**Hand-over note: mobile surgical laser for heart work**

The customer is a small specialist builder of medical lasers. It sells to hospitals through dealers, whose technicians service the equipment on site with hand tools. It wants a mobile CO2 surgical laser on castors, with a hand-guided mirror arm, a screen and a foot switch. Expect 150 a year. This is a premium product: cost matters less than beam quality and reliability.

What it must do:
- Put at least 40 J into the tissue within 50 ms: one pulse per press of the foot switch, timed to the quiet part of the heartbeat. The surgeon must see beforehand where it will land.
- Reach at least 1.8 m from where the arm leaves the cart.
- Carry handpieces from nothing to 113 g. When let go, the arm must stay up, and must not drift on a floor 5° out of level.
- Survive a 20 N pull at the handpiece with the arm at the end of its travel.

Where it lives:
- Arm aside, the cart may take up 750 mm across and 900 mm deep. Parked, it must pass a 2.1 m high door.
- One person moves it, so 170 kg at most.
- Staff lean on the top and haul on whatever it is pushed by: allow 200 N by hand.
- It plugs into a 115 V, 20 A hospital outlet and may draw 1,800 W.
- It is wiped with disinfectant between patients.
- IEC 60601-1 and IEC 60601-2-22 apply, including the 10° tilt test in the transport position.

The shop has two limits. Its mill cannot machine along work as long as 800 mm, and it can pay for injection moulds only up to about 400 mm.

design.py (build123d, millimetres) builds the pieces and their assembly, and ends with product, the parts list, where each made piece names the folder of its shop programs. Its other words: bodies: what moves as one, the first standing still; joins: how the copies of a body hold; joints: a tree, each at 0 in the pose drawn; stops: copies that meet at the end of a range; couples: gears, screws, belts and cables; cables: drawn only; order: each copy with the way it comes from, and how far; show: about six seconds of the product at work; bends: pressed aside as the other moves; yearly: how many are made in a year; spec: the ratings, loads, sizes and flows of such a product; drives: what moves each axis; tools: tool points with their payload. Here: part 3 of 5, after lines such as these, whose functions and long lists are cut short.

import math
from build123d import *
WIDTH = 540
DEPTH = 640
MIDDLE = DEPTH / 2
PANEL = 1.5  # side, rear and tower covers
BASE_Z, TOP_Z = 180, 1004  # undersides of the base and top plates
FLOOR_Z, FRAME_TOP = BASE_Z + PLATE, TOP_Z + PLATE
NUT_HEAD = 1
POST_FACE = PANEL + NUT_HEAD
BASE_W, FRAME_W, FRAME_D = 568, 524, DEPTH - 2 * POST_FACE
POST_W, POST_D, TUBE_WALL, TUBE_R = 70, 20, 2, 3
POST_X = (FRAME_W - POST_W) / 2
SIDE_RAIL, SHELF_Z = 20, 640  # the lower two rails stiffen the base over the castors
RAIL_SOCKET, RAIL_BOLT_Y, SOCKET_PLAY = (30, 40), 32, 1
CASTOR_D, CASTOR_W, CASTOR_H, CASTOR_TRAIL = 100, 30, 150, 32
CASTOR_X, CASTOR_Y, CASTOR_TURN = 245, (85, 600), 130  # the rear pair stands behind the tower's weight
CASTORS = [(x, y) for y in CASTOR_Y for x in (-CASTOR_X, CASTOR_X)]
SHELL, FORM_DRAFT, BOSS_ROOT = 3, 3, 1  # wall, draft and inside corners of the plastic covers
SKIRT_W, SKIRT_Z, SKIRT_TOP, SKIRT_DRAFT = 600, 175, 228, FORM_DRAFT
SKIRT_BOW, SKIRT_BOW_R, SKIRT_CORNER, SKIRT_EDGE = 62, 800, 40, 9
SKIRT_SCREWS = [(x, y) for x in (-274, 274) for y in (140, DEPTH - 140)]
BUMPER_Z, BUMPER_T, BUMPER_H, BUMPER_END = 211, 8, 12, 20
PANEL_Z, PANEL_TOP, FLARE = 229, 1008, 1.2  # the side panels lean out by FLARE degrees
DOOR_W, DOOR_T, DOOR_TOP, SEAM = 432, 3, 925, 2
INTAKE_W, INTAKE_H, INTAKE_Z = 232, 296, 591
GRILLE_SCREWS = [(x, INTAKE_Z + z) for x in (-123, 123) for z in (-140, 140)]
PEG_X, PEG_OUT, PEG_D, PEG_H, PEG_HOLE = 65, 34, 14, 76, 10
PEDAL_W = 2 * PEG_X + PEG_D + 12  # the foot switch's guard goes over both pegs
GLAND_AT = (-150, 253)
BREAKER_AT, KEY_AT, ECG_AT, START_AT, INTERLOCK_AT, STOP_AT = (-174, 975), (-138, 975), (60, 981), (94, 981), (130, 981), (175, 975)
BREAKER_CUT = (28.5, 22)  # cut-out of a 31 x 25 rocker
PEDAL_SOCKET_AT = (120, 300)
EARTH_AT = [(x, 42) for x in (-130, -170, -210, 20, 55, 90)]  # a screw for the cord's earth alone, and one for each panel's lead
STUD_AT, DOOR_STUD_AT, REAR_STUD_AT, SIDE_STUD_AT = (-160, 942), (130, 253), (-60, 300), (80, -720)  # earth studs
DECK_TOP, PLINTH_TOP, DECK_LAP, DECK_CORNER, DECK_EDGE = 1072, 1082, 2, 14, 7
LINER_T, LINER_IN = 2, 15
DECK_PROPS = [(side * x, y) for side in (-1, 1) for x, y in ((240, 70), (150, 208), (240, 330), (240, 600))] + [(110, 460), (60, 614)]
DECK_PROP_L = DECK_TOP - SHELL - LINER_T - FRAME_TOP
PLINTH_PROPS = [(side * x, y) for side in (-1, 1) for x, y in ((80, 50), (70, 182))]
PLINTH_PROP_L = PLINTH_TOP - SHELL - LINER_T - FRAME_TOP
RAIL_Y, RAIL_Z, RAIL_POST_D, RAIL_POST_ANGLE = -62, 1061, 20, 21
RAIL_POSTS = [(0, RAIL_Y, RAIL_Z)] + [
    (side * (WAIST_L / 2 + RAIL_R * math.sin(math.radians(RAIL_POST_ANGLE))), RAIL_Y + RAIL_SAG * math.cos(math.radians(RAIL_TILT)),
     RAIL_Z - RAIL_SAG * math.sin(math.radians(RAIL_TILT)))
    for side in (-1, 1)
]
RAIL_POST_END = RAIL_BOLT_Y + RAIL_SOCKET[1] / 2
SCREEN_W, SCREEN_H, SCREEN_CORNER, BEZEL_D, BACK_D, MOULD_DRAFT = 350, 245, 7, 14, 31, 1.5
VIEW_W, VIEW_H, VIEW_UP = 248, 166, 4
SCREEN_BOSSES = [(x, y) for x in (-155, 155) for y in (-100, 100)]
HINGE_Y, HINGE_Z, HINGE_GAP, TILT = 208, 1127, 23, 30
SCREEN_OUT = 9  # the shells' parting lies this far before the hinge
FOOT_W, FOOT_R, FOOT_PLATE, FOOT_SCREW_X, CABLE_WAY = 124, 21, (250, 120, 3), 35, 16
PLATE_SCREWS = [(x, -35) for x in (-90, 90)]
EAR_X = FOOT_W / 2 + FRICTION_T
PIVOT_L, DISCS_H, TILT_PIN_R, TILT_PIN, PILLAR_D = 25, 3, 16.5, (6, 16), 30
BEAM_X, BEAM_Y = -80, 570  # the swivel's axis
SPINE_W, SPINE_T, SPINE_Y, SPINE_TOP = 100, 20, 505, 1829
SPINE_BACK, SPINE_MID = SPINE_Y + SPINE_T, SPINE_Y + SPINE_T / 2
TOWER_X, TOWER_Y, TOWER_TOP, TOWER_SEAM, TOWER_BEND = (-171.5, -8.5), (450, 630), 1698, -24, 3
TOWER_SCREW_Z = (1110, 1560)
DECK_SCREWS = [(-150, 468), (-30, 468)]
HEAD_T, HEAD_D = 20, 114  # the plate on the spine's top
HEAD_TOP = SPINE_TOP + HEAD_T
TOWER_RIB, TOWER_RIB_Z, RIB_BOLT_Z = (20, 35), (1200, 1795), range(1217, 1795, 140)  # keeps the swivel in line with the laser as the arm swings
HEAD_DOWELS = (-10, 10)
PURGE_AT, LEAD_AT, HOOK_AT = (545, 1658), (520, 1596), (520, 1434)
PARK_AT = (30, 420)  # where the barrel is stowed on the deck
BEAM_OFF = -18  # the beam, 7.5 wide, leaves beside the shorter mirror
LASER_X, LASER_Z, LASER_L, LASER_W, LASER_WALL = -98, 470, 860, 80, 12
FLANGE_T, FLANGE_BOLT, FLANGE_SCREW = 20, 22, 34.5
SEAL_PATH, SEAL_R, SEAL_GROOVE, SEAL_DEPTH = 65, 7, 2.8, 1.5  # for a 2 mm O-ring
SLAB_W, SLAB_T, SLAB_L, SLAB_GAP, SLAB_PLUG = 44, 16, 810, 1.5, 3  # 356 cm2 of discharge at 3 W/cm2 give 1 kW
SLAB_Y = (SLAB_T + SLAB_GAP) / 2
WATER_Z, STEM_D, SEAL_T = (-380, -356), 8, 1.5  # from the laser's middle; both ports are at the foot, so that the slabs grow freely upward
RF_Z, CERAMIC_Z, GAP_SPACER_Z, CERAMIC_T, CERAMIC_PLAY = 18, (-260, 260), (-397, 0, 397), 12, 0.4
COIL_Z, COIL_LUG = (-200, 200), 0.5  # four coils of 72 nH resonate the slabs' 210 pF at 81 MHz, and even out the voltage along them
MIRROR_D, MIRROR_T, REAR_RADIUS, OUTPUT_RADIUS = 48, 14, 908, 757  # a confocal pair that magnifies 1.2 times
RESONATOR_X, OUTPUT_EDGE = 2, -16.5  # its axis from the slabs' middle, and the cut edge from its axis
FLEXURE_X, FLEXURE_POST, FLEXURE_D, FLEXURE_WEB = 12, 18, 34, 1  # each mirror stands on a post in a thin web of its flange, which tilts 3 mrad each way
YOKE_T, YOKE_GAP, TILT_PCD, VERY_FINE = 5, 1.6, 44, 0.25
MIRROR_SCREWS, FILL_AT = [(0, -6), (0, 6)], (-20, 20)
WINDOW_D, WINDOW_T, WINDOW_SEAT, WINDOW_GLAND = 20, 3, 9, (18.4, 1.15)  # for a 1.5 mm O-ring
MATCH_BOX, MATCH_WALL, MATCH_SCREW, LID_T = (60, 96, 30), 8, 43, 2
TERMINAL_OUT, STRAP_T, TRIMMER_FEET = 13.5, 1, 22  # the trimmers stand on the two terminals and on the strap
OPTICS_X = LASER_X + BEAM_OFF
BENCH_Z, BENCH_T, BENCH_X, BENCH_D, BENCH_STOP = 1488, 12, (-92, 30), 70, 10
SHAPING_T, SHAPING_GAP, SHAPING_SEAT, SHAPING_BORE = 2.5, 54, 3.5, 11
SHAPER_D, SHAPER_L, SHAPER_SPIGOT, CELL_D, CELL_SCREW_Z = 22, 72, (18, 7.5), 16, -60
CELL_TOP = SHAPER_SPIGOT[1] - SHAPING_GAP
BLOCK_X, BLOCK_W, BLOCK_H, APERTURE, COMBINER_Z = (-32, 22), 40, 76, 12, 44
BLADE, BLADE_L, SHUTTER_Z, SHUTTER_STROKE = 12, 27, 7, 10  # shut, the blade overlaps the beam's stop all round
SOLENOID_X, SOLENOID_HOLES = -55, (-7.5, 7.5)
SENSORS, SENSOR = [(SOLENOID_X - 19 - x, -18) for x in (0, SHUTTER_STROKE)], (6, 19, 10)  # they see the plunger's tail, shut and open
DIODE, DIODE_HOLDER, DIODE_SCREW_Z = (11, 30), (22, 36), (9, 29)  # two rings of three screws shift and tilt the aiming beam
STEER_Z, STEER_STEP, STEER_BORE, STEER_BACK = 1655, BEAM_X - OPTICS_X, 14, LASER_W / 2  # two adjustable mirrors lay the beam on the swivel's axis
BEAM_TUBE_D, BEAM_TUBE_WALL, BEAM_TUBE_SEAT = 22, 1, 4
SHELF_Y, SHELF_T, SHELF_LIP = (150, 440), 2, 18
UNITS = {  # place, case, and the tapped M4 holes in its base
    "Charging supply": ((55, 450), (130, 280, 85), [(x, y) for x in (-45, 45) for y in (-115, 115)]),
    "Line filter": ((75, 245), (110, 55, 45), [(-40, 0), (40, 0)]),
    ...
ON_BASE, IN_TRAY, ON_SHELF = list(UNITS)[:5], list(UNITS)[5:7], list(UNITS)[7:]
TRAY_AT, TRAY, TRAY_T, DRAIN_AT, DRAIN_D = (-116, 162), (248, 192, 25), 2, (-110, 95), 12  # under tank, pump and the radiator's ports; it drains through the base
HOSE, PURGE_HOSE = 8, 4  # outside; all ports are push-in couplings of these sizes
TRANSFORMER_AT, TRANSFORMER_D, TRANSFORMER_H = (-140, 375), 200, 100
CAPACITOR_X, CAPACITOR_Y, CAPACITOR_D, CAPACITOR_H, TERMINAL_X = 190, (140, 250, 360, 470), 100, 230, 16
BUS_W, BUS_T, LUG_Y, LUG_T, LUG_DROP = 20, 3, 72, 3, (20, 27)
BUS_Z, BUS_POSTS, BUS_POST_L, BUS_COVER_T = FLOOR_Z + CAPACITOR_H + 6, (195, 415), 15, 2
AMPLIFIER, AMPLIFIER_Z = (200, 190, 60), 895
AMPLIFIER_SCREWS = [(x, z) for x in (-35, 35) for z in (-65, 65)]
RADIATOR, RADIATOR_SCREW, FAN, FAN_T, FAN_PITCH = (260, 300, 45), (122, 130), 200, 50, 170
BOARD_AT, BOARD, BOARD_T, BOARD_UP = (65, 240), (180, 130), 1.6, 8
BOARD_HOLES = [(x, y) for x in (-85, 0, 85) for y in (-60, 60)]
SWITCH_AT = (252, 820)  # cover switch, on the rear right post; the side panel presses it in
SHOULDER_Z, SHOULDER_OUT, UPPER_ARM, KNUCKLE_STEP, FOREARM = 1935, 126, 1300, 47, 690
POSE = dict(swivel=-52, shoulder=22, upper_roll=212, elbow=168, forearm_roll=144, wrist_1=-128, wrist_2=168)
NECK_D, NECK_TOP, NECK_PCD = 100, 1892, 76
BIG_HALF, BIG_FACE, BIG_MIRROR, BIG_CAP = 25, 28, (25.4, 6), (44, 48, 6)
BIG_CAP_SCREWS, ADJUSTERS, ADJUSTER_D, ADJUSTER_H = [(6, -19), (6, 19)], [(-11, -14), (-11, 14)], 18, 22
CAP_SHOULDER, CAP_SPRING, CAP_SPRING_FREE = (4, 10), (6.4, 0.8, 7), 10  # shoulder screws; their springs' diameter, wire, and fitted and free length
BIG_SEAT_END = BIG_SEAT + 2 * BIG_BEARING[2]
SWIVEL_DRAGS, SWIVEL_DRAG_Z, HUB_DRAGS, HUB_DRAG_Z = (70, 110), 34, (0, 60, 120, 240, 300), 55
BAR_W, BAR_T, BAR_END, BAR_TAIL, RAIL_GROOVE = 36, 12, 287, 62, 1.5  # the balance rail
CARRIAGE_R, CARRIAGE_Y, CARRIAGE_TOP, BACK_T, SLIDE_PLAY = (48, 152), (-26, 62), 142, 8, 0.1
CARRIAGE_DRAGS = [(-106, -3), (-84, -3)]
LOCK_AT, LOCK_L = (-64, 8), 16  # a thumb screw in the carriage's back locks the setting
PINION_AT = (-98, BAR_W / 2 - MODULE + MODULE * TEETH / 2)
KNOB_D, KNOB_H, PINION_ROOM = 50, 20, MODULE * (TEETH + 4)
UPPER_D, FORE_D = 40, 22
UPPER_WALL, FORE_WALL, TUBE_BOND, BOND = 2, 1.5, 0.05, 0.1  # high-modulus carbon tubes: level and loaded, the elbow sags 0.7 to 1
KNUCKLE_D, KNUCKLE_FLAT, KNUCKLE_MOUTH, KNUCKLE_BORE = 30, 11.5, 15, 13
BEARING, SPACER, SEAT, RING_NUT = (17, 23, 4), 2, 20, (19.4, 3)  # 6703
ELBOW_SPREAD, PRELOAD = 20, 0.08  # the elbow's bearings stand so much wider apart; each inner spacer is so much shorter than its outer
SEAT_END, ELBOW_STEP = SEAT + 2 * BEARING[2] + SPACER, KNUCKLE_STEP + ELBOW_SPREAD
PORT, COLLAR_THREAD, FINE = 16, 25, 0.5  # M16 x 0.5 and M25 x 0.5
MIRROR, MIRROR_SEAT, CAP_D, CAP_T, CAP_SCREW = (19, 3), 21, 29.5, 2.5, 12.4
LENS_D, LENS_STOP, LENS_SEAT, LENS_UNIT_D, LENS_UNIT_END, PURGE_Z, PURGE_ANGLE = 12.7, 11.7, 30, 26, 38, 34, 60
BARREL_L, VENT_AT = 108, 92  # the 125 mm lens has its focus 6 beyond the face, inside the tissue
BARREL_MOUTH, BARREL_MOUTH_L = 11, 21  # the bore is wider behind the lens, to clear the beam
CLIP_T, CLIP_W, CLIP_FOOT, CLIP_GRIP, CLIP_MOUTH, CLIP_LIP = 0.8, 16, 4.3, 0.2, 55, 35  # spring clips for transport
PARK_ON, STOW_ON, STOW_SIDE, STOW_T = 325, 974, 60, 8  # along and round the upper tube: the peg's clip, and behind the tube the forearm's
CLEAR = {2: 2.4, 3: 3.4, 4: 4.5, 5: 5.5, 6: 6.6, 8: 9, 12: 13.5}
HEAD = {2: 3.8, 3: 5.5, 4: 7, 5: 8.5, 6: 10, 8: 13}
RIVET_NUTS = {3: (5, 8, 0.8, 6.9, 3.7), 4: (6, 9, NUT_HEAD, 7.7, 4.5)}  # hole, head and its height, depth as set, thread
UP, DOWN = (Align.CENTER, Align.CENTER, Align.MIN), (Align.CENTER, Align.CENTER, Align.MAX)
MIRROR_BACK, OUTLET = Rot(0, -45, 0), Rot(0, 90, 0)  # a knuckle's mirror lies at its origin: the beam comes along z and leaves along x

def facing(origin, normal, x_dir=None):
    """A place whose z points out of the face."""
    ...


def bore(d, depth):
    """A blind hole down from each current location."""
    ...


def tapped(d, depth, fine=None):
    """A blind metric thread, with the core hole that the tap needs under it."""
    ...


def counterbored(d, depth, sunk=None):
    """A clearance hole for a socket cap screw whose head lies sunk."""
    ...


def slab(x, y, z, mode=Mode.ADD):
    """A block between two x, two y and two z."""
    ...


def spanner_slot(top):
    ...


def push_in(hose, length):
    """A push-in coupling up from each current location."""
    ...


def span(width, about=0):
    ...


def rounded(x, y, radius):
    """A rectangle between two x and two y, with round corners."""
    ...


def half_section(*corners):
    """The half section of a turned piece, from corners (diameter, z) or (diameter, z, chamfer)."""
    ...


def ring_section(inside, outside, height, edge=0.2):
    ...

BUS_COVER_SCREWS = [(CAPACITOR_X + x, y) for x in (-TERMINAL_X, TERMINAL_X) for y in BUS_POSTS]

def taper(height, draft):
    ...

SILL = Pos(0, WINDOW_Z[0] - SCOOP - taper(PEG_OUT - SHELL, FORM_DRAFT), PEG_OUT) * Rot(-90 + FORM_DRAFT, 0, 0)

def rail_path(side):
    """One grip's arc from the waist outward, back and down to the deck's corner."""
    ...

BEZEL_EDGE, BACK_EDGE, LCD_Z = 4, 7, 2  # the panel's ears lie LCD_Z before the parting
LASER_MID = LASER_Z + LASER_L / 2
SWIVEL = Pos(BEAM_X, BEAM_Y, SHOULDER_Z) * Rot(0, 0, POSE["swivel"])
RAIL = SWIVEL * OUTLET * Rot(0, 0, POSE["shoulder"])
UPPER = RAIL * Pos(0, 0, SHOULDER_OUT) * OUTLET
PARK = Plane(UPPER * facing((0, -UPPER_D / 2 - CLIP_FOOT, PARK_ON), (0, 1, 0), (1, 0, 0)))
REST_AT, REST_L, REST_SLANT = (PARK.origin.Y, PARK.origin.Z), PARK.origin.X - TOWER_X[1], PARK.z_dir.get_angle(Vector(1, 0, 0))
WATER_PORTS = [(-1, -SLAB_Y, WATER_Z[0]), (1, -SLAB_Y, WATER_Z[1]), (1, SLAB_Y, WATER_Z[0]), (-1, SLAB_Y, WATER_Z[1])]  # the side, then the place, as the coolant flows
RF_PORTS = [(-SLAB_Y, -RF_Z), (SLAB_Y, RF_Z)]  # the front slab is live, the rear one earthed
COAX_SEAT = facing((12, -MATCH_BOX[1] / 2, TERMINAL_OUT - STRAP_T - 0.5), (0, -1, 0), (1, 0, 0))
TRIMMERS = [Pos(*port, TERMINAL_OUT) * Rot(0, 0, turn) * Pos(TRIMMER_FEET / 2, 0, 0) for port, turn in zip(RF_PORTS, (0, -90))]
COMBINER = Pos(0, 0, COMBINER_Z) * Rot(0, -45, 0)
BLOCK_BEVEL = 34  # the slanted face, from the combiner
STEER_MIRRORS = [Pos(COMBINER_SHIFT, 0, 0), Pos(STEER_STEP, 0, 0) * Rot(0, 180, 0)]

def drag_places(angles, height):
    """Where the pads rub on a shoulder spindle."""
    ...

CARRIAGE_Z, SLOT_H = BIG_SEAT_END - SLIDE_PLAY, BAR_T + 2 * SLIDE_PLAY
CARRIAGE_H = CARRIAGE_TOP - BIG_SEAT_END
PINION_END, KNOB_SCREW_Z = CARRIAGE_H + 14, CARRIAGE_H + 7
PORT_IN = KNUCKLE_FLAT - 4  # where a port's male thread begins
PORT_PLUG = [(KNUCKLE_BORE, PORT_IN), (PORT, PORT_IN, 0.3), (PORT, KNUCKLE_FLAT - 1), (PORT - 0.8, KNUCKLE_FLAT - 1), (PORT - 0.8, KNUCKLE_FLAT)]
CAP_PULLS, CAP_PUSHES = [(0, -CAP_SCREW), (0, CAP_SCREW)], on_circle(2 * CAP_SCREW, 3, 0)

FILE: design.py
def make_mirror_cap():
    with BuildPart() as cap:
        revolve(half_section((0, 0), (MIRROR[0] + 0.1, 0), (MIRROR[0] + 0.1, -1.5), (MIRROR_SEAT - 0.05, -1.5, 0.2), (MIRROR_SEAT - 0.05, 0), (CAP_D, 0), (CAP_D, CAP_T, 0.4),
            (0, CAP_T)))
        with Locations(*CAP_PULLS):
            Hole(2.2 / 2)
        with Locations(*CAP_PUSHES):  # M2 x 0.25
            Hole(2 / 2)
    return cap.part


PURGE = Pos(0, 0, PURGE_Z) * Rot(0, 180 - PURGE_ANGLE, 0)


def make_lens_unit():
    """Threaded at both ends; the lens lies against a shoulder, and the purge gas enters just past it."""
    end = LENS_UNIT_END
    with BuildPart() as unit:
        revolve(half_section((LENS_D + 0.1, PORT_IN), *PORT_PLUG[1:], (LENS_UNIT_D, KNUCKLE_FLAT, 0.5), (LENS_UNIT_D, end, 2), (PORT - 0.8, end), (PORT - 0.8, end + 1),
            (PORT, end + 1), (PORT, end + 5, 0.3),
                             (LENS_STOP, end + 5), (LENS_STOP, LENS_SEAT - 2), (LENS_D + 0.1, LENS_SEAT - 2)))
        with Locations(PURGE * Pos(0, 0, LENS_UNIT_D)):
            bore(3.05, LENS_UNIT_D - 2)
            bore(5, LENS_UNIT_D - 13.4)  # a milled flat, on which the drill starts
    return unit.part


def make_purge_tube():
    with BuildPart() as tube:
        Cylinder(3 / 2, 16, align=UP)
        Hole(2 / 2)
    return tube.part


def make_barrel():
    """The handpiece: its flange is set on the tissue, and smoke leaves by the vents."""
    with BuildPart() as barrel:
        revolve(half_section((PORT, 0), (22, 0, 0.5), (22, 16), (13, 30), (13, BARREL_L - 9), (19, BARREL_L - 3), (19, BARREL_L, 0.8), (4, BARREL_L), (4, BARREL_L - 5),
            (9, BARREL_L - 5), (9, BARREL_MOUTH_L), (BARREL_MOUTH, BARREL_MOUTH_L), (BARREL_MOUTH, 7), (PORT - FINE, 7), (PORT - FINE, 5.8), (PORT, 5.8)))
        with Locations((0, 0, VENT_AT)), Locations(Rot(0, 90, 0)):
            Hole(6 / 2)
    return barrel.part


def make_barrel_stud():
    with BuildPart() as stud:
        revolve(half_section((0, 0), (22, 0, 0.5), (22, 10, 0.5), (PORT - 0.8, 10), (PORT - 0.8, 11), (PORT, 11), (PORT, 15, 0.3), (0, 15)))
        with Locations(facing((0, 0, 0), (0, 0, -1))):
            tapped(4, 9)
    return stud.part


def make_timing_board():
    with BuildPart() as board:
        Box(*BOARD, BOARD_T, align=UP)
        with Locations(*BOARD_HOLES):
            Hole(3.2 / 2)
    return board.part


# ================================================================ bought parts, modelled to their outside sizes
def turned(*corners):
    with BuildPart() as part:
        revolve(half_section(*corners))
    return part.part


def make_ring(inside, outside, height, edge=0.1):
    with BuildPart() as ring:
        revolve(ring_section(inside, outside, height, edge))
    return ring.part


def make_disc(d, height):
    return turned((0, 0), (d, 0), (d, height), (0, height))


def make_screw(kind, d, length):
    shank = [(0, -length), (d, -length, 0.12 * d)]
    head, top = {
        "ISO4762": ([(d, 0), (HEAD.get(d, 0), 0), (HEAD.get(d, 0), d, 0.1 * d)], d),
        "ISO7380": ([(d, 0), (1.9 * d, 0), (1.9 * d, 0.1 * d), (1.5 * d, 0.38 * d), (0.8 * d, 0.55 * d)], 0.55 * d),
        "ISO10642": ([(d, -0.62 * d), (2.24 * d, 0)], 0),
        "ISO4026": ([(d, 0, 0.1 * d)], 0),
        "TAPPING": ([(d, 0), (1.93 * d, 0), (1.93 * d, 0.8 * d, 0.3 * d)], 0.8 * d),
    }[kind]
    with BuildPart() as screw:
        revolve(half_section(*shank, *head, (0, top)))
        with BuildSketch(Plane.XY.offset(top)):
            RegularPolygon((0.4 if kind == "ISO4762" else 0.28) * d, 6, major_radius=False)
        extrude(amount=-0.45 * d, mode=Mode.SUBTRACT)
    return screw.part


def make_hex_nut(d, flats, height):
    with BuildPart() as nut:
        with BuildSketch():
            RegularPolygon(flats / 2, 6, major_radius=False)
            Circle(d / 2, mode=Mode.SUBTRACT)
        extrude(amount=height)
    return nut.part


def make_rivet_nut(d):
    """As set in a tube's wall, without the fold behind it."""
    hole, head, height, depth, thread = RIVET_NUTS[d]
    return turned((d, -depth), (hole, -depth, 0.4), (hole, 0), (head, 0), (head, height), (d + 0.7, height), (d + 0.7, thread - depth), (d, thread - depth))


def make_standoff(d, length):
    with BuildPart() as standoff:
        with BuildSketch():
            RegularPolygon(HEAD[d] / 2, 6, major_radius=False)
        extrude(amount=length)
        Cylinder(d / 2, 1.5 * d, align=DOWN)
        with Locations((0, 0, length)):
            bore(d, 2.5 * d)
    return standoff.part


def make_bearing_inner(d, outside, width):
    return make_ring(d, d + (outside - d) / 3.15, width, 0.2)


def make_bearing_outer(d, outside, width):
    """With its seals and balls, which lie back from the ring's faces."""
    lip, race = d + (outside - d) / 3.15 + 0.06, outside - (outside - d) / 3.15
    return turned((lip, 0.3), (race, 0.3), (race, 0), (outside, 0, 0.2), (outside, width, 0.2), (race, width), (race, width - 0.3), (lip, width - 0.3))


def make_castor_stem():
    return turned((0, -18), (18, -18), (18, -15.2), (12, -15.2), (12, -7), (46, -7), (40, 0), (12, 0), (12, 24, 1), (0, 24))


CASTOR_AXLE = (-CASTOR_TRAIL, 0, CASTOR_D / 2 - CASTOR_H)
CASTOR_PEDAL = (-44, 0, -26)


def make_castor_fork():
    with BuildPart() as fork:
        with BuildSketch(Plane.XZ):
            with BuildLine():
                Polyline((26, -12), (24, -36), (-20, -107), (-32, -112), (-44, -104), (-50, -40), (-50, -18), (-26, -12), close=True)
            make_face()
        extrude(amount=CASTOR_W / 2 + 7, both=True)
        slab((-60, 40), span(CASTOR_W + 9), (-120, -15), Mode.SUBTRACT)
        with Locations((0, 0, -7.2)):  # ball race
            Cylinder(25, 5, align=DOWN)
            bore(12.2, 10)
        with Locations(Location(CASTOR_AXLE, (90, 0, 0))):
            Cylinder(4, CASTOR_W + 24)
        with Locations(Location(CASTOR_PEDAL, (90, 0, 0))):
            Cylinder(2.5, CASTOR_W + 16)
    return fork.part


def make_castor_wheel():
    half = CASTOR_W / 2
    with BuildPart() as wheel:
        revolve(half_section((8.2, -half - 4.3), (20, -half - 4.3), (20, -half + 5), (70, -half + 5), (74, -half), (CASTOR_D, -half), (CASTOR_D, half), (74, half),
            (70, half - 5), (20, half - 5), (20, half + 4.3), (8.2, half + 4.3)))
        fillet(wheel.edges().filter_by(lambda e: e.geom_type == GeomType.CIRCLE and e.radius > CASTOR_D / 2 - 1), 9)
    return wheel.part


def make_castor_pedal():
    with BuildPart() as pedal:
        with BuildSketch(Plane.XZ):
            Polygon((7, 6), (-20, 6), (-56, 2), (-56, -2), (-32, -3), (-28, -20), (-6, -20), (7, -6), align=None)
            Circle(2.55, mode=Mode.SUBTRACT)
        extrude(amount=CASTOR_W / 2 + 4.2, both=True)
    return pedal.part


def cased_unit(name, edge=2):
    _, size, holes = UNITS[name]
    with BuildPart() as case:
        Box(*size, align=UP)
        fillet(case.edges().filter_by(Axis.Z), edge)
        with Locations(*[facing((x, y, 0), (0, 0, -1)) for x, y in holes]):
            bore(4, 7)
    return case.part


def make_supply(name, along):
    """A vented case with a row of screw terminals on a step at one end."""
    (w, d, h), turn = UNITS[name][1], Rot(0, 0, -90 * (along == "y"))
    length, width = (d, w) if along == "y" else (w, d)
    with BuildPart() as supply:
        add(cased_unit(name))
        with Locations(turn), Locations((length / 2, 0, h)):
            Box(34, width + 1, h, mode=Mode.SUBTRACT)
            with Locations((-8, 0, -h / 2)), GridLocations(0, 9.5, 1, 9):
                Box(11, 8, 8, align=UP)
        with Locations(turn), Locations((-10, 0, h)), GridLocations(14, 0, 10, 1):
            Box(6, width - 30, 3, mode=Mode.SUBTRACT)
    return supply.part


def make_plugged_unit(name, sockets):
    """A case with two rows of sockets or terminals on top."""
    w, d, h = UNITS[name][1]
    with BuildPart() as unit:
        add(cased_unit(name))
        with Locations((0, 0, h)), GridLocations(w / sockets, d - 16, sockets, 2):
            Box(0.6 * w / sockets, 10, 6, align=UP)
    return unit.part


def make_tank():
    h = UNITS["Coolant tank"][1][2]
    with BuildPart() as tank:
        add(cased_unit("Coolant tank", 18))
        with Locations((-30, 0, h)):  # filler cap
            Cylinder(24, 18, align=UP)
        with Locations((40, -25, h), (40, 25, h)):
            push_in(HOSE, 18)
    return tank.part


def make_pump(name, hose):
    """A motor and pump head on a foot, with both ports on top."""
    w, d, h = UNITS[name][1]
    with BuildPart() as pump:
        add(cased_unit(name))
        slab(span(w), span(d), (10, h), Mode.SUBTRACT)
        with Locations(Location((0, 0, 8 + w / 2), (90, 0, 0))):
            Cylinder(w / 2 - 0.5, d - 10)
        with Locations((0, -d / 2 + 15, w / 2), (0, -d / 2 + 35, w / 2)):
            push_in(hose, h + 15 - w / 2)
    return pump.part


def make_transformer():
    with BuildPart() as transformer:
        revolve(half_section((8, 0), (TRANSFORMER_D, 0, 2), (TRANSFORMER_D, TRANSFORMER_H), (70, TRANSFORMER_H), (60, TRANSFORMER_H - 15), (0, TRANSFORMER_H - 15), (0, 20), (8, 20)))
        fillet(transformer.edges().filter_by(GeomType.CIRCLE).group_by(Axis.Z)[-1].sort_by(SortBy.RADIUS)[-1], 20)
    return transformer.part


def make_capacitor():
    with BuildPart() as capacitor:
        revolve(half_section((0, -16), (12, -16, 1), (12, 0), (CAPACITOR_D, 0, 2), (CAPACITOR_D, CAPACITOR_H, 3), (0, CAPACITOR_H)))
        with Locations(*[(x, 0, CAPACITOR_H + 6) for x in (-TERMINAL_X, TERMINAL_X)]):
            Cylinder(8, 6, align=DOWN)
            bore(5, 10)
    return capacitor.part


def make_amplifier():
    w, h, d = AMPLIFIER
    with BuildPart() as amplifier:
        Box(w, h, d, align=UP)
        with Locations(*AMPLIFIER_SCREWS):
            Hole(CLEAR[6] / 2)
        with Locations(facing((w / 2, 30, 30), (1, 0, 0)), *[facing((x, -h / 2, 15), (0, -1, 0)) for x in (55, 80)]):  # RF outlet and supply
            Cylinder(6, 12, align=UP)
        with Locations(*[facing((x, -h / 2, 15), (0, -1, 0)) for x in (-80, -55)]):
            push_in(HOSE, 12)
    return amplifier.part


def make_radiator():
    w, h, d = RADIATOR
    with BuildPart() as radiator:
        Box(w, h, d, align=DOWN)
        with GridLocations(0, 12, 1, 19):  # air ways between the flat tubes
            Box(FAN_PITCH - 16, 8, d, align=DOWN, mode=Mode.SUBTRACT)
        with GridLocations(*(2 * v for v in RADIATOR_SCREW), 2, 2):
            bore(4, 8)
        with Locations(facing((0, 0, -d), (0, 0, -1))):
            with GridLocations(FAN_PITCH, FAN_PITCH, 2, 2):
                bore(4, 8)
            with Locations((-110, h / 2 - 15), (-110, 15 - h / 2)):
                push_in(HOSE, 20)
    return radiator.part


def make_fan_frame():
    with BuildPart() as frame:
        extrude(rounded(span(FAN), span(FAN), 10), 5)
        Cylinder(FAN / 2, FAN_T, align=UP)
        Hole(FAN / 2 - 4)
        with Locations((0, 0, FAN_T)):  # motor and struts
            Cylinder(36, 5, align=DOWN)
            Cylinder(4, 30, align=DOWN)
            with Locations(Rot(0, 0, 45), Rot(0, 0, 135)):
                Box(FAN - 4, 8, 5, align=DOWN)
        for radius in range(44, FAN // 2 - 8, 9):  # finger guard
            add(Pos(0, 0, FAN_T - 2) * make_ring(2 * radius, 2 * radius + 4, 2))
        with GridLocations(FAN_PITCH, FAN_PITCH, 2, 2):
            Hole(CLEAR[4] / 2)
    return frame.part


def make_fan_rotor():
    with BuildPart() as rotor:
        revolve(half_section((0, 6), (72, 6, 2), (72, FAN_T - 5.2), (8.1, FAN_T - 5.2), (8.1, FAN_T - 30.1), (0, FAN_T - 30.1)))
        with Locations((0, 0, FAN_T / 2)), PolarLocations(61, 5):
            Box(60, 44, 2, rotation=(40, 0, 0))
    return rotor.part


def make_cover_switch():
    with BuildPart() as switch:
        Box(16, 28, 10, align=UP)
        with Locations((0, -11), (0, 11)):
            Hole(CLEAR[3] / 2)
        slab((8, WIDTH / 2 - PANEL + taper(PANEL_TOP - SWITCH_AT[1] - 2.5, FLARE) - SWITCH_AT[0]), span(5), (3, 7))
    return switch.part

def make_panel_body(d, collar, height, depth, pocket=0):
    """A switch or socket for one round hole: collar in front, thread and contacts behind."""
    front = [(pocket, height), (pocket, 1), (0, 1)] if pocket else [(0, height)]
    return turned((0, -depth), (d - 1.5, -depth), (d - 1.5, -12), (d, -12), (d, 0), (collar, 0), (collar, height, 0.8), *front)


def make_stop_button():
    return turned((0, -47), (20.5, -47), (20.5, -12), (22, -12), (22, 0), (36, 0), (36, 0.5), (29.5, 0.5), (29.5, 11, 1), (18.3, 11), (18.3, 5), (0, 5))


def make_stop_head():
    return turned((0, 10), (18, 10), (18, 20), (30, 20, 1), (30, 39, 6), (0, 39))


def make_key_lock():
    with BuildPart() as lock:
        with Locations((0, 0, 1)):
            Cylinder(15.8 / 2, 7, align=UP)
        slab(span(2.5), span(20), (8, 30))
    return lock.part


def make_breaker():
    with BuildPart() as breaker:
        Box(31, 25, 2, align=UP)
        Box(BREAKER_CUT[0] - 0.2, BREAKER_CUT[1] - 0.2, 30, align=DOWN)
        slab(span(BREAKER_CUT[0] + 1), span(8), (-PANEL - 2, -PANEL - 0.05))  # snap catches
        with Locations((0, 0, 2)):
            Box(22, 17, 5, rotation=(0, 8, 0))
    return breaker.part


GLAND_OUT = 17


def make_cord_gland():
    with BuildPart() as gland:
        revolve(half_section((14, -12), (20, -12), (20, 0), (27, 0), (27, GLAND_OUT), (14, GLAND_OUT)))
        with Locations((0, 0, GLAND_OUT)):
            Sphere(13.4)
            with Locations(Rot(0, 90, 0)):
                Cylinder(12, 20, align=UP)
        with BuildSketch(Plane.YZ.offset(20)):
            with Locations((0, GLAND_OUT)):
                RegularPolygon(15.5, 6)
        extrude(amount=18)
        with Locations(facing((38, 0, GLAND_OUT), (1, 0, 0))):
            bore(14, 44)
        with Locations((0, 0, GLAND_OUT)):
            bore(14, 30)
    return gland.part


def make_earth_lug():
    with BuildPart() as lug:
        with BuildSketch():
            Circle(4)
            add(rounded((0, 9), span(4), 0.5))
        extrude(amount=0.8)
        Hole(4.3 / 2)
        with Locations(facing((8, 0, 2.2), (1, 0, 0))):  # crimp barrel
            Cylinder(2.2, 8, align=UP)
    return lug.part


def make_power_lug():
    """Its barrel points down past the bus bar's end."""
    out, drop = LUG_DROP
    with BuildPart() as lug:
        extrude(rounded(span(17), (-out - 6, 9), 5), LUG_T)
        Hole(8.4 / 2)
        with Locations((0, -out)):
            Cylinder(6, drop, align=DOWN)
    return lug.part


def make_mains_plug():
    with BuildPart() as plug:
        revolve(half_section((0, 0), (22, 0), (38, 25), (38, 60, 2), (0, 60)))
        with Locations((-6.3, 3, 60), (6.3, 3, 60), (0, -9, 60)):
            Box(1.6, 6.3, 17, align=UP)
    return plug.part


PEDAL_PIN = (0, 53, 26)


def make_foot_switch():
    with BuildPart() as base:
        with BuildSketch(Plane.XZ):  # the guard
            add(rounded(span(PEDAL_W), (-20, 125), 18))
            add(rounded(span(PEDAL_W - 6), (-17, 122), 15), mode=Mode.SUBTRACT)
        extrude(amount=72, both=True)
        split(bisect_by=Plane.XY)
        extrude(rounded(span(PEDAL_W), span(170), 6), 3)
        slab(span(82), (-54, 58), (3, 22))
        slab(span(74), span(7, PEDAL_PIN[1]), (3, 29))
        with Locations(Location(PEDAL_PIN, (0, 90, 0))):
            Cylinder(2, 89)
        with Locations(facing((0, 58, 10), (0, 1, 0))):  # cable gland
            Cylinder(6, 14, align=UP)
    return base.part


def make_foot_pedal():
    with BuildPart() as pedal:
        extrude(Pos(0, 0, 19) * rounded(span(90), span(120), 5), 14)
        slab(span(85), (-57.5, 60), (19, 30), Mode.SUBTRACT)
        with Locations((0, -15, 33)), GridLocations(0, 10, 1, 7):  # grip ribs
            Box(76, 2.5, 1, align=UP)
        with Locations(Location(PEDAL_PIN, (0, 90, 0))):
            Hole(2.1)
    return pedal.part


def make_lcd():
    with BuildPart() as panel:
        slab(span(VIEW_W + 28), span(VIEW_H + 28, VIEW_UP), (-8, BEZEL_D - SHELL - 0.1))
        with Locations(*[(x * 0.95, y * 0.97, LCD_Z) for x, y in SCREEN_BOSSES]):  # ears
            Box(30, 20, 1, align=DOWN)
        with Locations(*SCREEN_BOSSES):
            Hole(3.2 / 2)
    return panel.part


def make_pivot_screw():
    with BuildPart() as screw:
        revolve(half_section((0, -11), (6, -11, 0.6), (6, 0), (7.97, 0), (7.97, PIVOT_L), (13, PIVOT_L), (13, PIVOT_L + 5.5, 0.5), (0, PIVOT_L + 5.5)))
        with BuildSketch(Plane.XY.offset(PIVOT_L + 5.5)):
            RegularPolygon(2, 6, major_radius=False)
        extrude(amount=-3, mode=Mode.SUBTRACT)
    return screw.part


def make_flange_seal():
    with BuildPart() as seal:
        path = rounded(span(SEAL_PATH), span(SEAL_PATH), SEAL_R).wire()
        with BuildSketch(Plane(path @ 0, z_dir=path % 0)):
            Circle(1)
        sweep(path=path)
    return seal.part


def make_o_ring(inside, cord):
    with BuildPart() as ring:
        Torus((inside + cord) / 2, cord / 2)
    return ring.part


def slab_spacer(x, y):
    """Its two windows set the slabs' gap."""
    with BuildPart() as spacer:
        slab(x, y, span(CERAMIC_T))
        with Locations((0, -SLAB_Y), (0, SLAB_Y)):
            Box(SLAB_W + 0.05, SLAB_T + 0.05, CERAMIC_T, mode=Mode.SUBTRACT)
        Box(SLAB_W - 2, 2 * SLAB_GAP, CERAMIC_T, mode=Mode.SUBTRACT)
    return spacer.part


LASER_BORE = LASER_W - 2 * LASER_WALL
CERAMIC_SIDES = (-LASER_BORE / 2, LASER_BORE / 2 - CERAMIC_PLAY)
PLUNGERS, PLUNGER = [facing((CERAMIC_SIDES[1], 22, 0), (1, 0, 0)), facing((0, CERAMIC_SIDES[1], 0), (0, 1, 0))], (4, 5)


def make_ceramic_spacer():
    """Two spring plungers keep it against the housing's other two walls, along which it can slide."""
    with BuildPart() as spacer:
        add(slab_spacer(CERAMIC_SIDES, CERAMIC_SIDES))
        with Locations(*PLUNGERS):
            bore(PLUNGER[0] + 0.05, PLUNGER[1])
    return spacer.part


def make_plunger():
    d, length = PLUNGER
    return turned((0, -length), (d, -length), (d, 0), (2, 0), (0.8, CERAMIC_PLAY), (0, CERAMIC_PLAY))


def make_shunt_coil():
    with BuildPart() as coil:
        with Locations(Location((0, 0, 3), (0, 90, 0))):
            Cylinder(2.25, 9)
        for side in (-1, 1):  # lugs
            slab(span(1, side * 4), span(1.5), (0, 2))
            slab(span(4, side * 5.5), span(1.5), (0, COIL_LUG))
            with Locations((side * SLAB_Y, 0)):
                Cylinder(3, COIL_LUG, align=UP)
                Hole(3.2 / 2)
    return coil.part


def resonator_mirror(radius, axis):
    """Stands on a foot; its axis lies so far from the flange's middle. Only a strip across it is lit."""
    with BuildPart() as mirror_:
        Cylinder(FLEXURE_POST / 2, 1, align=UP)
        with Locations((axis - FLEXURE_X, 0, 1)):
            Cylinder(MIRROR_D / 2, MIRROR_T - 1, align=UP)
            with Locations(Location((0, 0, MIRROR_T - 1.05 + math.sqrt(radius**2 - MIRROR_D**2 / 4)), (90, 0, 0))):
                Sphere(radius, mode=Mode.SUBTRACT)
        with Locations(*[(x, y, MIRROR_T) for x, y in MIRROR_SCREWS]):
            counterbored(3, MIRROR_T, 5)
    return mirror_.part


def make_rear_mirror():
    return resonator_mirror(REAR_RADIUS, -RESONATOR_X)


def make_output_mirror():
    with BuildPart() as mirror_:
        add(resonator_mirror(OUTPUT_RADIUS, RESONATOR_X))
        split(bisect_by=Plane.YZ.offset(RESONATOR_X - FLEXURE_X + OUTPUT_EDGE))
    return mirror_.part


SLAB_REACH = (LASER_W - SLAB_W) / 2  # from the housing's side to the electrodes
STEM_SEAL_Z, ELBOW_AT = -SLAB_REACH - 3.2, (20, 0, 14)


def make_water_feedthrough():
    """Screwed into the housing against a bonded seal; its ceramic stem slides in the electrode, and seals there by an O-ring."""
    stem, tip, groove = STEM_D - 0.1, -SLAB_REACH - 6, span(2, STEM_SEAL_Z)
    with BuildPart() as fitting:
        revolve(half_section((3.5, tip), (stem, tip, 0.5), (stem, groove[0]), (5.6, groove[0]), (5.6, groove[1]), (stem, groove[1]), (stem, -10), (12, -10, 0.6), (12, SEAL_T),
                             (18, SEAL_T), (18, 6), (15, 6), (15, 22, 1), (0, 22), (0, 16), (3.5, 16)))
        with Locations(facing((0, 0, ELBOW_AT[2]), (1, 0, 0))):  # the elbow swivels on the body
            push_in(HOSE, ELBOW_AT[0])
        with Locations(facing(ELBOW_AT, (1, 0, 0))):
            bore(3.5, ELBOW_AT[0])
    return fitting.part


def make_rf_terminal():
    return turned((0, -SLAB_REACH), (3, -SLAB_REACH), (3, -LASER_WALL), (8, -LASER_WALL), (8, 0), (12, 0), (12, 4), (7, 4), (7, TERMINAL_OUT - 3), (5, TERMINAL_OUT - 3),
                  (5, TERMINAL_OUT), (0, TERMINAL_OUT))


def make_trimmer():
    with BuildPart() as trimmer:
        slab(span(TRIMMER_FEET + 4), span(16), (2, 10))
        with Locations((-TRIMMER_FEET / 2, 0), (TRIMMER_FEET / 2, 0)):  # solder feet
            Box(3, 3.5, 2, align=UP)
        with Locations((0, 0, 10)):  # screw
            Cylinder(3, 2, align=UP)
        spanner_slot(12)
    return trimmer.part


def make_coax_socket():
    with BuildPart() as socket:
        revolve(half_section((0, -10), (16, -10, 0.5), (16, 0), (21, 0), (21, 4), (16, 4), (16, 20, 0.5), (0, 20)))
        slab(span(3), span(1), (-18, -10))  # solder tab
    return socket.part


def make_shutter_sensor():
    w, length, h = SENSOR
    with BuildPart() as sensor:
        slab(span(w), span(length, 4), (0, h))
        Hole(3.2 / 2)
    return sensor.part


def make_solenoid_frame():
    with BuildPart() as frame:
        Box(30, 16, 2 * SHUTTER_Z, align=UP)
        with Locations(Location((0, 0, SHUTTER_Z), (0, 90, 0))):
            Hole(5.1 / 2)
        with Locations(*[facing((x, 0, 0), (0, 0, -1)) for x in SOLENOID_HOLES]):
            bore(3, 3)
    return frame.part


PLUNGER_TIP = BLADE / 2 - BLADE_L - SOLENOID_X


def make_solenoid_plunger():
    """Drawn switched off, with its spring holding it out."""
    clip = 15 + SHUTTER_STROKE
    return turned((0, -21), (8, -21), (8, -15), (5, -15), (5, clip), (9, clip), (9, clip + 1), (5, clip + 1), (5, PLUNGER_TIP), (3, PLUNGER_TIP), (3, PLUNGER_TIP + 5),
        (0, PLUNGER_TIP + 5))


def make_optical_module():
    return turned((0, -6), (12, -6, 0.5), (12, 0), (15, 0), (15, 20, 1), (0, 20))


def make_lens():
    with BuildPart() as lens:
        Cylinder(LENS_D / 2, 3, align=DOWN)
        with Locations((0, 0, 175 - 3)):
            Sphere(175, mode=Mode.INTERSECT)
    return lens.part


def make_mirror_adjuster():
    neck = BIG_CAP[2] + 2
    return turned((0, 0), (4, 0, 0.8), (4, neck), (ADJUSTER_D, neck, 0.5), (ADJUSTER_D, ADJUSTER_H, 1.5), (0, ADJUSTER_H))


def make_cap_screw():
    d, length = CAP_SHOULDER
    with BuildPart() as screw:
        revolve(half_section((0, -7), (3, -7, 0.4), (3, -1.5), (2.2, -1.5), (2.2, 0), (d, 0), (d, length), (7, length), (7, length + 3, 0.3), (0, length + 3)))
        with BuildSketch(Plane.XY.offset(length + 3)):
            RegularPolygon(1, 6, major_radius=False)
        extrude(amount=-1.5, mode=Mode.SUBTRACT)
    return screw.part


def make_thumb_screw():
    return turned((0, -LOCK_L), (5, -LOCK_L, 0.6), (5, 0), (10, 0), (10, 7.5), (20, 7.5, 0.4), (20, 11.5, 0.4), (0, 11.5))


def make_spring_clip(tube):
    """Stands on z = 0 with its mouth up; the tube lies along y, and spreads the jaws."""
    r, centre = tube / 2 - CLIP_GRIP, tube / 2 + CLIP_FOOT
    mouth, lip = (Vector(math.sin(math.radians(angle)), math.cos(math.radians(angle))) for angle in (CLIP_MOUTH, CLIP_LIP))
    root, across = Vector(0, centre) + mouth * r, Vector(lip.Y, -lip.X) * CLIP_T
    with BuildPart() as clip:
        with BuildSketch(Plane.XZ):
            for grow, mode in ((CLIP_T, Mode.ADD), (0, Mode.SUBTRACT)):
                with Locations((0, centre)):
                    Circle(r + grow, mode=mode)
                with Locations((0, CLIP_T - grow)):
                    Rectangle(10 + 2 * grow, centre, align=(Align.CENTER, Align.MIN), mode=mode)
            Polygon((0, centre), (tube * mouth.X, centre + tube * mouth.Y), (-tube * mouth.X, centre + tube * mouth.Y), align=None, mode=Mode.SUBTRACT)
            add(mirror(Polygon(root, root + across, root + across + lip * tube / 5, root + lip * tube / 5, align=None), Plane.YZ, mode=Mode.PRIVATE))
        extrude(amount=CLIP_W / 2, both=True)
        with Locations((0, 0, CLIP_T)):
            bore(CLEAR[4], CLIP_T)
    return clip.part


def make_knob():
    with BuildPart() as knob:
        revolve(half_section((10, 0), (22, 0), (22, KNOB_H / 2), (KNOB_D, KNOB_H / 2, 1), (KNOB_D, KNOB_H + 2, 2), (0, KNOB_H + 3), (0, 15), (10, 15)))
        with PolarLocations(KNOB_D / 2 + 4.5, 8):
            Hole(7)
        with Locations((0, 0, KNOB_SCREW_Z - CARRIAGE_H - 0.5)), Locations(Rot(0, 90, 0)):
            Hole(3 / 2)
    return knob.part


def make_cable_tie():
    """Drawn round the upper tube; hose and lead lie in the corner on +x, under its head."""
    r, strap, corner = UPPER_D / 2, 1.3, 7
    with BuildPart() as tie:
        with BuildSketch():
            for size, mode in ((r + strap, Mode.ADD), (r, Mode.SUBTRACT)):
                Circle(size, mode=mode)
                tangent = math.acos(size / (size + corner))
                x, y = size * math.cos(tangent), size * math.sin(tangent)
                Polygon((0, 0), (x, -y), (size + corner, 0), (x, y), align=None, mode=mode)
        extrude(amount=4.8)
        slab((r + corner, r + corner + 5), span(8), (-1.5, 6.3))
    return tie.part


def make_clip(tube, wall, height, eye):
    """A band round a tube, with an eye for the hose on +x."""
    with BuildPart() as clip:
        with BuildSketch():
            Circle(tube / 2 + wall)
            with Locations((tube / 2 + eye / 2 + 1, 0)):
                Circle(eye / 2 + 1.5)
                Circle(eye / 2, mode=Mode.SUBTRACT)
            Circle(tube / 2, mode=Mode.SUBTRACT)
        extrude(amount=height)
    return clip.part


# ================================================================ where everything stands
FRONT = Location(Plane.XZ)  # x across, y up, z toward the viewer
REAR = facing((0, DEPTH, 0), (0, 1, 0), (-1, 0, 0))
DOOR_FACE = Pos(0, PANEL - DOOR_T, 0) * FRONT
HOLDER = DOOR_FACE * Pos(0, 0, BOND)  # the formed floor comes out a little thick; it is screwed tight to the panel
COOLER = Pos(0, POST_FACE + POST_D + NUT_HEAD + SHELF_T, 0) * FRONT
FLIP = Rot(180, 0, 0)
FAN_SEAT = COOLER * Pos(0, INTAKE_Z, -RADIATOR[2]) * FLIP
SHELF_TOP = SHELF_Z + SHELF_T
HINGE = facing((0, HINGE_Y, HINGE_Z), (1, 0, 0), (0, 1, 0))
PIVOTS = [HINGE * turn * Pos(0, 0, FOOT_W / 2) for turn in (Rot(), FLIP)]
SCREEN = Pos(0, HINGE_Y - SCREEN_OUT, HINGE_Z + HINGE_GAP + SCREEN_H / 2) * FRONT
SCREEN_REAR = SCREEN * Rot(0, 180, 0)
SPINE_FRONT = Pos(0, SPINE_Y, 0) * FRONT
TOWER_RIGHT = facing((TOWER_X[1], 0, 0), (1, 0, 0), (0, 1, 0))
LASER = Pos(LASER_X, BEAM_Y, LASER_MID)
FLANGES = [LASER * Rot(0, 180, 0) * Pos(0, 0, LASER_L / 2), LASER * Pos(0, 0, LASER_L / 2)]
POSTS = [flange * Pos(FLEXURE_X, 0, 0) for flange in FLANGES]
RESONATOR = [post * FLIP for post in POSTS]
LASER_RIGHT = LASER * facing((LASER_W / 2, 0, 0), (1, 0, 0), (0, 1, 0))
WINDOW = FLANGES[1] * Pos(BEAM_OFF, 0, FLANGE_T - WINDOW_SEAT)
BENCH = Pos(OPTICS_X, BEAM_Y, BENCH_Z + BENCH_T) * Rot(0, 0, 180)
UNDER_BENCH = BENCH * Pos(0, 0, -BENCH_T)
DIODE_SEAT = BENCH * Pos(BLOCK_X[0], 0, COMBINER_Z) * Rot(0, -90, 0)
STEERING = Pos(OPTICS_X, BEAM_Y, STEER_Z)
PEG = facing((TOWER_X[1], *REST_AT), (1, 0, 0), (0, -PARK.z_dir.Y, -PARK.z_dir.Z))
PUSH_RAIL, RAIL_POST_ROW = Pos(0, RAIL_Y, RAIL_Z), Pos(0, RAIL_POST_END, 0) * FRONT
NECK = Pos(BEAM_X, BEAM_Y, HEAD_TOP)
CASTOR_PLACES = [Pos(x, y, CASTOR_H) * Rot(0, 0, CASTOR_TURN) for x, y in CASTORS]
PEDAL_AT = Pos(0, DEPTH + 190, 0) * Rot(0, 0, 90)
SWITCH = Pos(SWITCH_AT[0], DEPTH - POST_FACE - POST_D - RIVET_NUTS[3][2], SWITCH_AT[1]) * FRONT

BIG_PORTS = [SWIVEL * FLIP, SWIVEL * OUTLET]  # the swivel's and the shoulder's spindle
BIG_KNUCKLES = [SWIVEL, RAIL * Pos(0, 0, SHOULDER_OUT)]
BIG_MIRRORS = [place * MIRROR_BACK for place in BIG_KNUCKLES + [STEERING * turn for turn in STEER_MIRRORS]]
STOW_POST = UPPER * Pos(0, 0, STOW_ON - CLIP_W / 2) * Rot(0, 0, STOW_SIDE)
CARRIAGE = RAIL * Pos(0, 0, CARRIAGE_Z)
PINION = CARRIAGE * Pos(*PINION_AT, SLIDE_PLAY) * Rot(0, 0, -90)
GUARD_SEAT = RAIL * facing((-BAR_END, 0, 0), (-1, 0, 0), (0, 0, 1))
PORTS, KNUCKLES, SPREADS = [], [], (ELBOW_SPREAD, ELBOW_SPREAD, 0, 0, 0)
for name, reach, spread in zip(list(POSE)[2:], (UPPER_ARM, ELBOW_STEP, FOREARM, KNUCKLE_STEP, KNUCKLE_STEP), SPREADS):
    PORTS.append((KNUCKLES[-1] * OUTLET if KNUCKLES else UPPER) * Pos(0, 0, reach - KNUCKLE_STEP - spread))
    KNUCKLES.append(PORTS[-1] * Rot(0, 0, POSE[name]) * Pos(0, 0, KNUCKLE_STEP + spread))
FORE, TIP = KNUCKLES[1] * OUTLET, KNUCKLES[-1] * OUTLET * Rot(0, 0, -90)


def on(face, spots, height=0, turn=Rot()):
    return [face * Pos(x, y, height) * turn for x, y in spots]


def beyond(faces, *heights):
    return [face * Pos(0, 0, z) for face in faces for z in heights]


def around(faces, spots, height=0):
    return [place for face in faces for place in on(face, spots, height)]


def rail_end(side):
    path = rail_path(side)
    return PUSH_RAIL * facing(path @ 1, path % 1)


def bearing_seats(short=0):
    return [port * Pos(0, 0, z) for port, spread in zip(PORTS, SPREADS) for z in (SEAT, SEAT_END + spread - BEARING[2] - short)]


FEEDTHROUGHS = [LASER * facing((side * LASER_W / 2, y, z), (side, 0, 0), (0, 0, 1 if z == WATER_Z[1] else -1)) for side, y, z in WATER_PORTS]
JOINT_DRAGS = [hub * place for hub, *drags in ((NECK, SWIVEL_DRAGS, SWIVEL_DRAG_Z), (RAIL, HUB_DRAGS, HUB_DRAG_Z)) for place in drag_places(*drags)]
SLIDE_DRAGS = on(RAIL, CARRIAGE_DRAGS, BIG_SEAT_END + BAR_T)
LEVEL = Location()
STUDS = {  # each panel's earth stud, and the panel's thickness
    "Service strip": (FRONT * Pos(STUD_AT) * FLIP, PANEL),
    "Front panel": (DOOR_FACE * Pos(DOOR_STUD_AT) * FLIP, DOOR_T),
    "Rear panel": (REAR * Pos(REAR_STUD_AT) * FLIP, PANEL),
    **{f"Side panel {name}": (Pos(side * WIDTH / 2, 0, PANEL_TOP) * Rot(0, -side * FLARE, 0) * facing((0, *SIDE_STUD_AT), (-side, 0, 0), (0, 0, -1)), PANEL) for name,
        side in (("right", 1), ("left", -1))},
}
EARTHS = on(LEVEL, EARTH_AT, FLOOR_Z) + [stud * Pos(0, 0, sheet) for stud, sheet in STUDS.values()]
PLACES = {
    "Base plate": [Pos(0, 0, BASE_Z)],
    "Castor boss": on(LEVEL, CASTORS, CASTOR_H),
    "Post": [Pos(side * POST_X, y, FLOOR_Z) * Rot(0, 0, 90 - 90 * side) for y in (POST_FACE + POST_D / 2, DEPTH - POST_FACE - POST_D / 2) for side in (-1, 1)],
    "Side rail": [Pos(side * (FRAME_W - SIDE_RAIL) / 2, MIDDLE, z + SIDE_RAIL / 2) for z in (SHELF_Z - NUT_HEAD - SIDE_RAIL, FLOOR_Z) for side in (-1, 1)],
    "Top plate": [Pos(0, 0, TOP_Z)],
    "Grommet": [Pos(0, HINGE_Y, TOP_Z)],
    "Earth stud": [stud for stud, _ in STUDS.values()],
    "Earth washer": EARTHS,
    "Earth lug": beyond(EARTHS, 0.5),
    "Earth nut": beyond(EARTHS[len(EARTH_AT):], 1.3),
    "Rail socket middle": on(LEVEL, [(x, RAIL_BOLT_Y) for x, _, _ in RAIL_POSTS[:1]], FRAME_TOP),
    "Rail socket end": on(LEVEL, [(x, RAIL_BOLT_Y) for x, _, _ in RAIL_POSTS[1:]], FRAME_TOP),
    "Spine tab": [Pos(BEAM_X, SPINE_Y, FRAME_TOP) * FRONT],
    "Castor stem": CASTOR_PLACES,
    "Castor fork": CASTOR_PLACES,
    "Castor wheel": [place * Location(CASTOR_AXLE, (90, 0, 0)) for place in CASTOR_PLACES],
    "Castor pedal": [place * Pos(CASTOR_PEDAL) for place in CASTOR_PLACES],
    "Skirt standoff": on(LEVEL, SKIRT_SCREWS, FLOOR_Z),
    "Skirt": [Pos(0, MIDDLE, SKIRT_Z)],
    "Bumper": [Pos(0, MIDDLE, BUMPER_Z) * Rot(0, 0, turn) * Pos(SKIRT_W / 2 - SKIRT_CORNER, 0, 0) for turn in (0, 180)],
    "Side panel right": [LEVEL],
    "Side panel left": [LEVEL],
    "Front panel": [Pos(0, PANEL, 0) * FRONT],
    "Clinch nut": on(DOOR_FACE, GRILLE_SCREWS, -DOOR_T, FLIP),
    "Holder": [HOLDER],
    "Peg": on(HOLDER * SILL, [(-PEG_X, 0), (PEG_X, 0)], 2 * BOND),
    "Grille": beyond([HOLDER], SHELL),
    "Cord gland": on(DOOR_FACE, [GLAND_AT]),
    "Gland nut": on(DOOR_FACE, [GLAND_AT], -DOOR_T, FLIP),
    "Service strip": beyond([FRONT], -PANEL),
    "Breaker": on(FRONT, [BREAKER_AT]),
    "Key switch": on(FRONT, [KEY_AT]),
    "Key": on(FRONT, [KEY_AT]),
    "Start button": on(FRONT, [START_AT]),
    "Interlock socket": on(FRONT, [INTERLOCK_AT]),
    "Stop button": on(FRONT, [STOP_AT]),
    "Stop head": on(FRONT, [STOP_AT]),
    "Switch nut": on(FRONT, [KEY_AT, START_AT, INTERLOCK_AT, STOP_AT], -PANEL, FLIP),
    "Socket": on(FRONT, [ECG_AT]) + on(REAR, [PEDAL_SOCKET_AT]) + on(TOWER_RIGHT, [LEAD_AT]),
    "Purge coupling": on(TOWER_RIGHT, [PURGE_AT]),
    "Rear panel": beyond([REAR], -PANEL),
    "Deck standoff": on(LEVEL, DECK_SCREWS + DECK_PROPS, FRAME_TOP),
    "Plinth standoff": on(LEVEL, PLINTH_PROPS, FRAME_TOP),
    "Screen pillar": on(LEVEL, [(-FOOT_SCREW_X, HINGE_Y), (FOOT_SCREW_X, HINGE_Y)], FRAME_TOP),
    "Deck": [Pos(0, 0, FRAME_TOP)],
    "Deck liner": [Pos(0, 0, FRAME_TOP + DECK_PROP_L)],
    "Plinth liner": [Pos(0, 0, FRAME_TOP + PLINTH_PROP_L)],
    "Push rail": [PUSH_RAIL],
    "Push rail left": [PUSH_RAIL],
    "Rail waist": [PUSH_RAIL * OUTLET],
    "Rail post middle": on(RAIL_POST_ROW, [(x, z) for x, _, z in RAIL_POSTS[:1]]),
    "Rail post end": on(RAIL_POST_ROW, [(x, z) for x, _, z in RAIL_POSTS[1:]]),
    "Rail cap": [rail_end(-1), rail_end(1)],
    "Barrel stud": on(LEVEL, [PARK_AT], DECK_TOP),
    "Barrel": on(LEVEL, [PARK_AT], DECK_TOP + 10),
    "Foot plate": [Pos(0, HINGE_Y, PLINTH_TOP)],
    "Plate nut": on(Pos(0, HINGE_Y), PLATE_SCREWS, PLINTH_TOP - SHELL - LINER_T, FLIP),
    "Screen foot": [HINGE],
    "Ear right": [HINGE * Pos(0, 0, EAR_X)],
    "Ear left": [HINGE * Pos(0, 0, -EAR_X)],
    "Tilt stop pin": [HINGE * Pos(0, -TILT_PIN_R, EAR_X - 5)],
    "Friction washer": PIVOTS,
    "Disc spring": beyond(PIVOTS, PIVOT_L - DISCS_H),
    "Pivot screw": PIVOTS,
    "Screen back": [SCREEN_REAR],
    "Touch panel": [SCREEN],
    "Bezel": [SCREEN],
    **{name: on(LEVEL, [UNITS[name][0]], FLOOR_Z) for name in ON_BASE},
    "Drip tray": on(LEVEL, [TRAY_AT], FLOOR_Z + TRAY[2], FLIP),
    **{name: on(LEVEL, [UNITS[name][0]], FLOOR_Z + TRAY_T) for name in IN_TRAY},
    **{name: on(LEVEL, [UNITS[name][0]], SHELF_TOP) for name in ON_SHELF},
    "Transformer": on(LEVEL, [TRANSFORMER_AT], FLOOR_Z),
    "Capacitor": on(LEVEL, [(CAPACITOR_X, y) for y in CAPACITOR_Y], FLOOR_Z),
    "Bus bar": on(LEVEL, [(CAPACITOR_X + x, 0) for x in (-TERMINAL_X, TERMINAL_X)], BUS_Z),
    "Power lug": on(LEVEL, [(CAPACITOR_X + x, LUG_Y) for x in (-TERMINAL_X, TERMINAL_X)], BUS_Z + BUS_T),
    "Bus standoff": on(LEVEL, BUS_COVER_SCREWS, BUS_Z + BUS_T),
    "Bus cover": [Pos(0, 0, BUS_Z + BUS_T + BUS_POST_L)],
    "Capacitor nut": on(LEVEL, [(CAPACITOR_X, y) for y in CAPACITOR_Y], BASE_Z, FLIP),
    "Shelf": [Pos(0, 0, SHELF_Z)],
    "Board standoff": on(Pos(*BOARD_AT), BOARD_HOLES, SHELF_Z),
    "Timing board": on(LEVEL, [BOARD_AT], SHELF_Z + BOARD_UP),
    "Cooler plate": [COOLER],
    "Radiator": on(COOLER, [(0, INTAKE_Z)]),
    "Fan frame": [FAN_SEAT],
    "Fan rotor": [FAN_SEAT],
    "Cover switch": [SWITCH],
    "Foot switch": [PEDAL_AT],
    "Foot pedal": [PEDAL_AT],
    "Mains plug": [facing((-435, 1000, 19), (-0.3, 1, 0))],
    "Spine": [Pos(BEAM_X, SPINE_MID, FLOOR_Z)],
    "RF amplifier": on(SPINE_FRONT, [(BEAM_X, AMPLIFIER_Z)]),
    "Laser housing": [LASER],
    "Electrode": [LASER * Rot(0, 0, turn) * Pos(0, -SLAB_Y, 0) for turn in (0, 180)],
    "Electrode plug": [LASER * Pos(0, y, 0) * turn * Pos(0, 0, SLAB_L / 2) for y in (-SLAB_Y, SLAB_Y) for turn in (Rot(), FLIP)],
    "Ceramic spacer": beyond([LASER], *CERAMIC_Z),
    "Spacer plunger": [spacer * place for spacer in beyond([LASER], *CERAMIC_Z) for place in PLUNGERS],
    "Gap spacer": beyond([LASER], *GAP_SPACER_Z),
    "Shunt coil": [LASER * facing((side * SLAB_W / 2, 0, z), (side, 0, 0), (0, 1, 0)) for side in (-1, 1) for z in COIL_Z],
    "Water feedthrough": FEEDTHROUGHS,
    "Bonded seal": FEEDTHROUGHS,
    "Stem seal": beyond(FEEDTHROUGHS, STEM_SEAL_Z),
    "RF feedthrough": on(LASER_RIGHT, RF_PORTS[:1]),
    "Earth contact": on(LASER_RIGHT, RF_PORTS[1:]),
    "Matching strap": beyond([LASER_RIGHT], TERMINAL_OUT - STRAP_T),
    "Trimmer": [LASER_RIGHT * place for place in TRIMMERS],
    "Matching box": [LASER_RIGHT],
    "Matching lid": beyond([LASER_RIGHT], MATCH_BOX[2]),
    "Coax socket": [LASER_RIGHT * COAX_SEAT],
    "Rear flange": FLANGES[:1],
    "Output flange": FLANGES[1:],
    "Flange seal": beyond(FLANGES, SEAL_DEPTH / 2),
    "Rear mirror": RESONATOR[:1],
    "Output mirror": RESONATOR[1:],
    "Yoke washer": beyond(POSTS, FLANGE_T),
    "Mirror yoke": beyond(POSTS, FLANGE_T + YOKE_GAP),
    "Fill valve": on(FLANGES[0], [FILL_AT], FLANGE_T),
    "Window seal": beyond([WINDOW], -WINDOW_GLAND[1] / 2),
    "Window": [WINDOW],
    "Window ring": beyond([WINDOW], WINDOW_T),
    "Optical plate": [UNDER_BENCH],
    "Shaper tube": [UNDER_BENCH],
    "Lens cell": beyond([UNDER_BENCH], CELL_TOP),
    "Spreading lens": beyond([UNDER_BENCH], CELL_TOP - SHAPING_SEAT),
    "Collimating lens": beyond([UNDER_BENCH], SHAPER_SPIGOT[1] - SHAPING_SEAT),
    "Optics block": [BENCH],
    "Solenoid frame": on(BENCH, [(SOLENOID_X, 0)]),
    "Solenoid plunger": on(BENCH, [(SOLENOID_X, 0)], SHUTTER_Z, OUTLET),
    "Shutter blade": beyond([BENCH], SHUTTER_Z),

    "Shutter sensor": on(BENCH, SENSORS),
    "Test detector": on(BENCH, [(BLOCK_X[1], 0)], SHUTTER_Z + 1, OUTLET),
    "Combiner": beyond([BENCH * COMBINER], -2),
    "Dust plug": beyond([BENCH * COMBINER], BLOCK_BEVEL),
    "Diode holder": [DIODE_SEAT],
    "Aiming diode": beyond([DIODE_SEAT], (sum(DIODE_SCREW_Z) - DIODE[1]) / 2),
    "Power detector": on(BENCH, [(BLOCK_X[1], 0)], COMBINER_Z, OUTLET),
    "Link tube": beyond([BENCH], BLOCK_H - BEAM_TUBE_SEAT),
    "Steering block": [STEERING],
    "Beam tube": on(STEERING, [(STEER_STEP, 0)], BIG_HALF - BEAM_TUBE_SEAT),
    "Tower rib": [Pos(LASER_X, SPINE_Y - TOWER_RIB[1] / 2, TOWER_RIB_Z[0])],
    "Head dowel": on(LEVEL, [(BEAM_X + x, SPINE_MID) for x in HEAD_DOWELS], SPINE_TOP - 8),
    "Tower head": beyond([NECK], -HEAD_T),
    "Neck dowel": on(NECK, [(-NECK_PCD / 2, 0), (NECK_PCD / 2, 0)], -8),
    "Cover standoff": [facing((BEAM_X - SPINE_W / 2, SPINE_MID, z), (-1, 0, 0)) for z in TOWER_SCREW_Z],
    "Side standoff": [facing((BEAM_X + SPINE_W / 2, SPINE_MID, z), (1, 0, 0)) for z in TOWER_SCREW_Z],
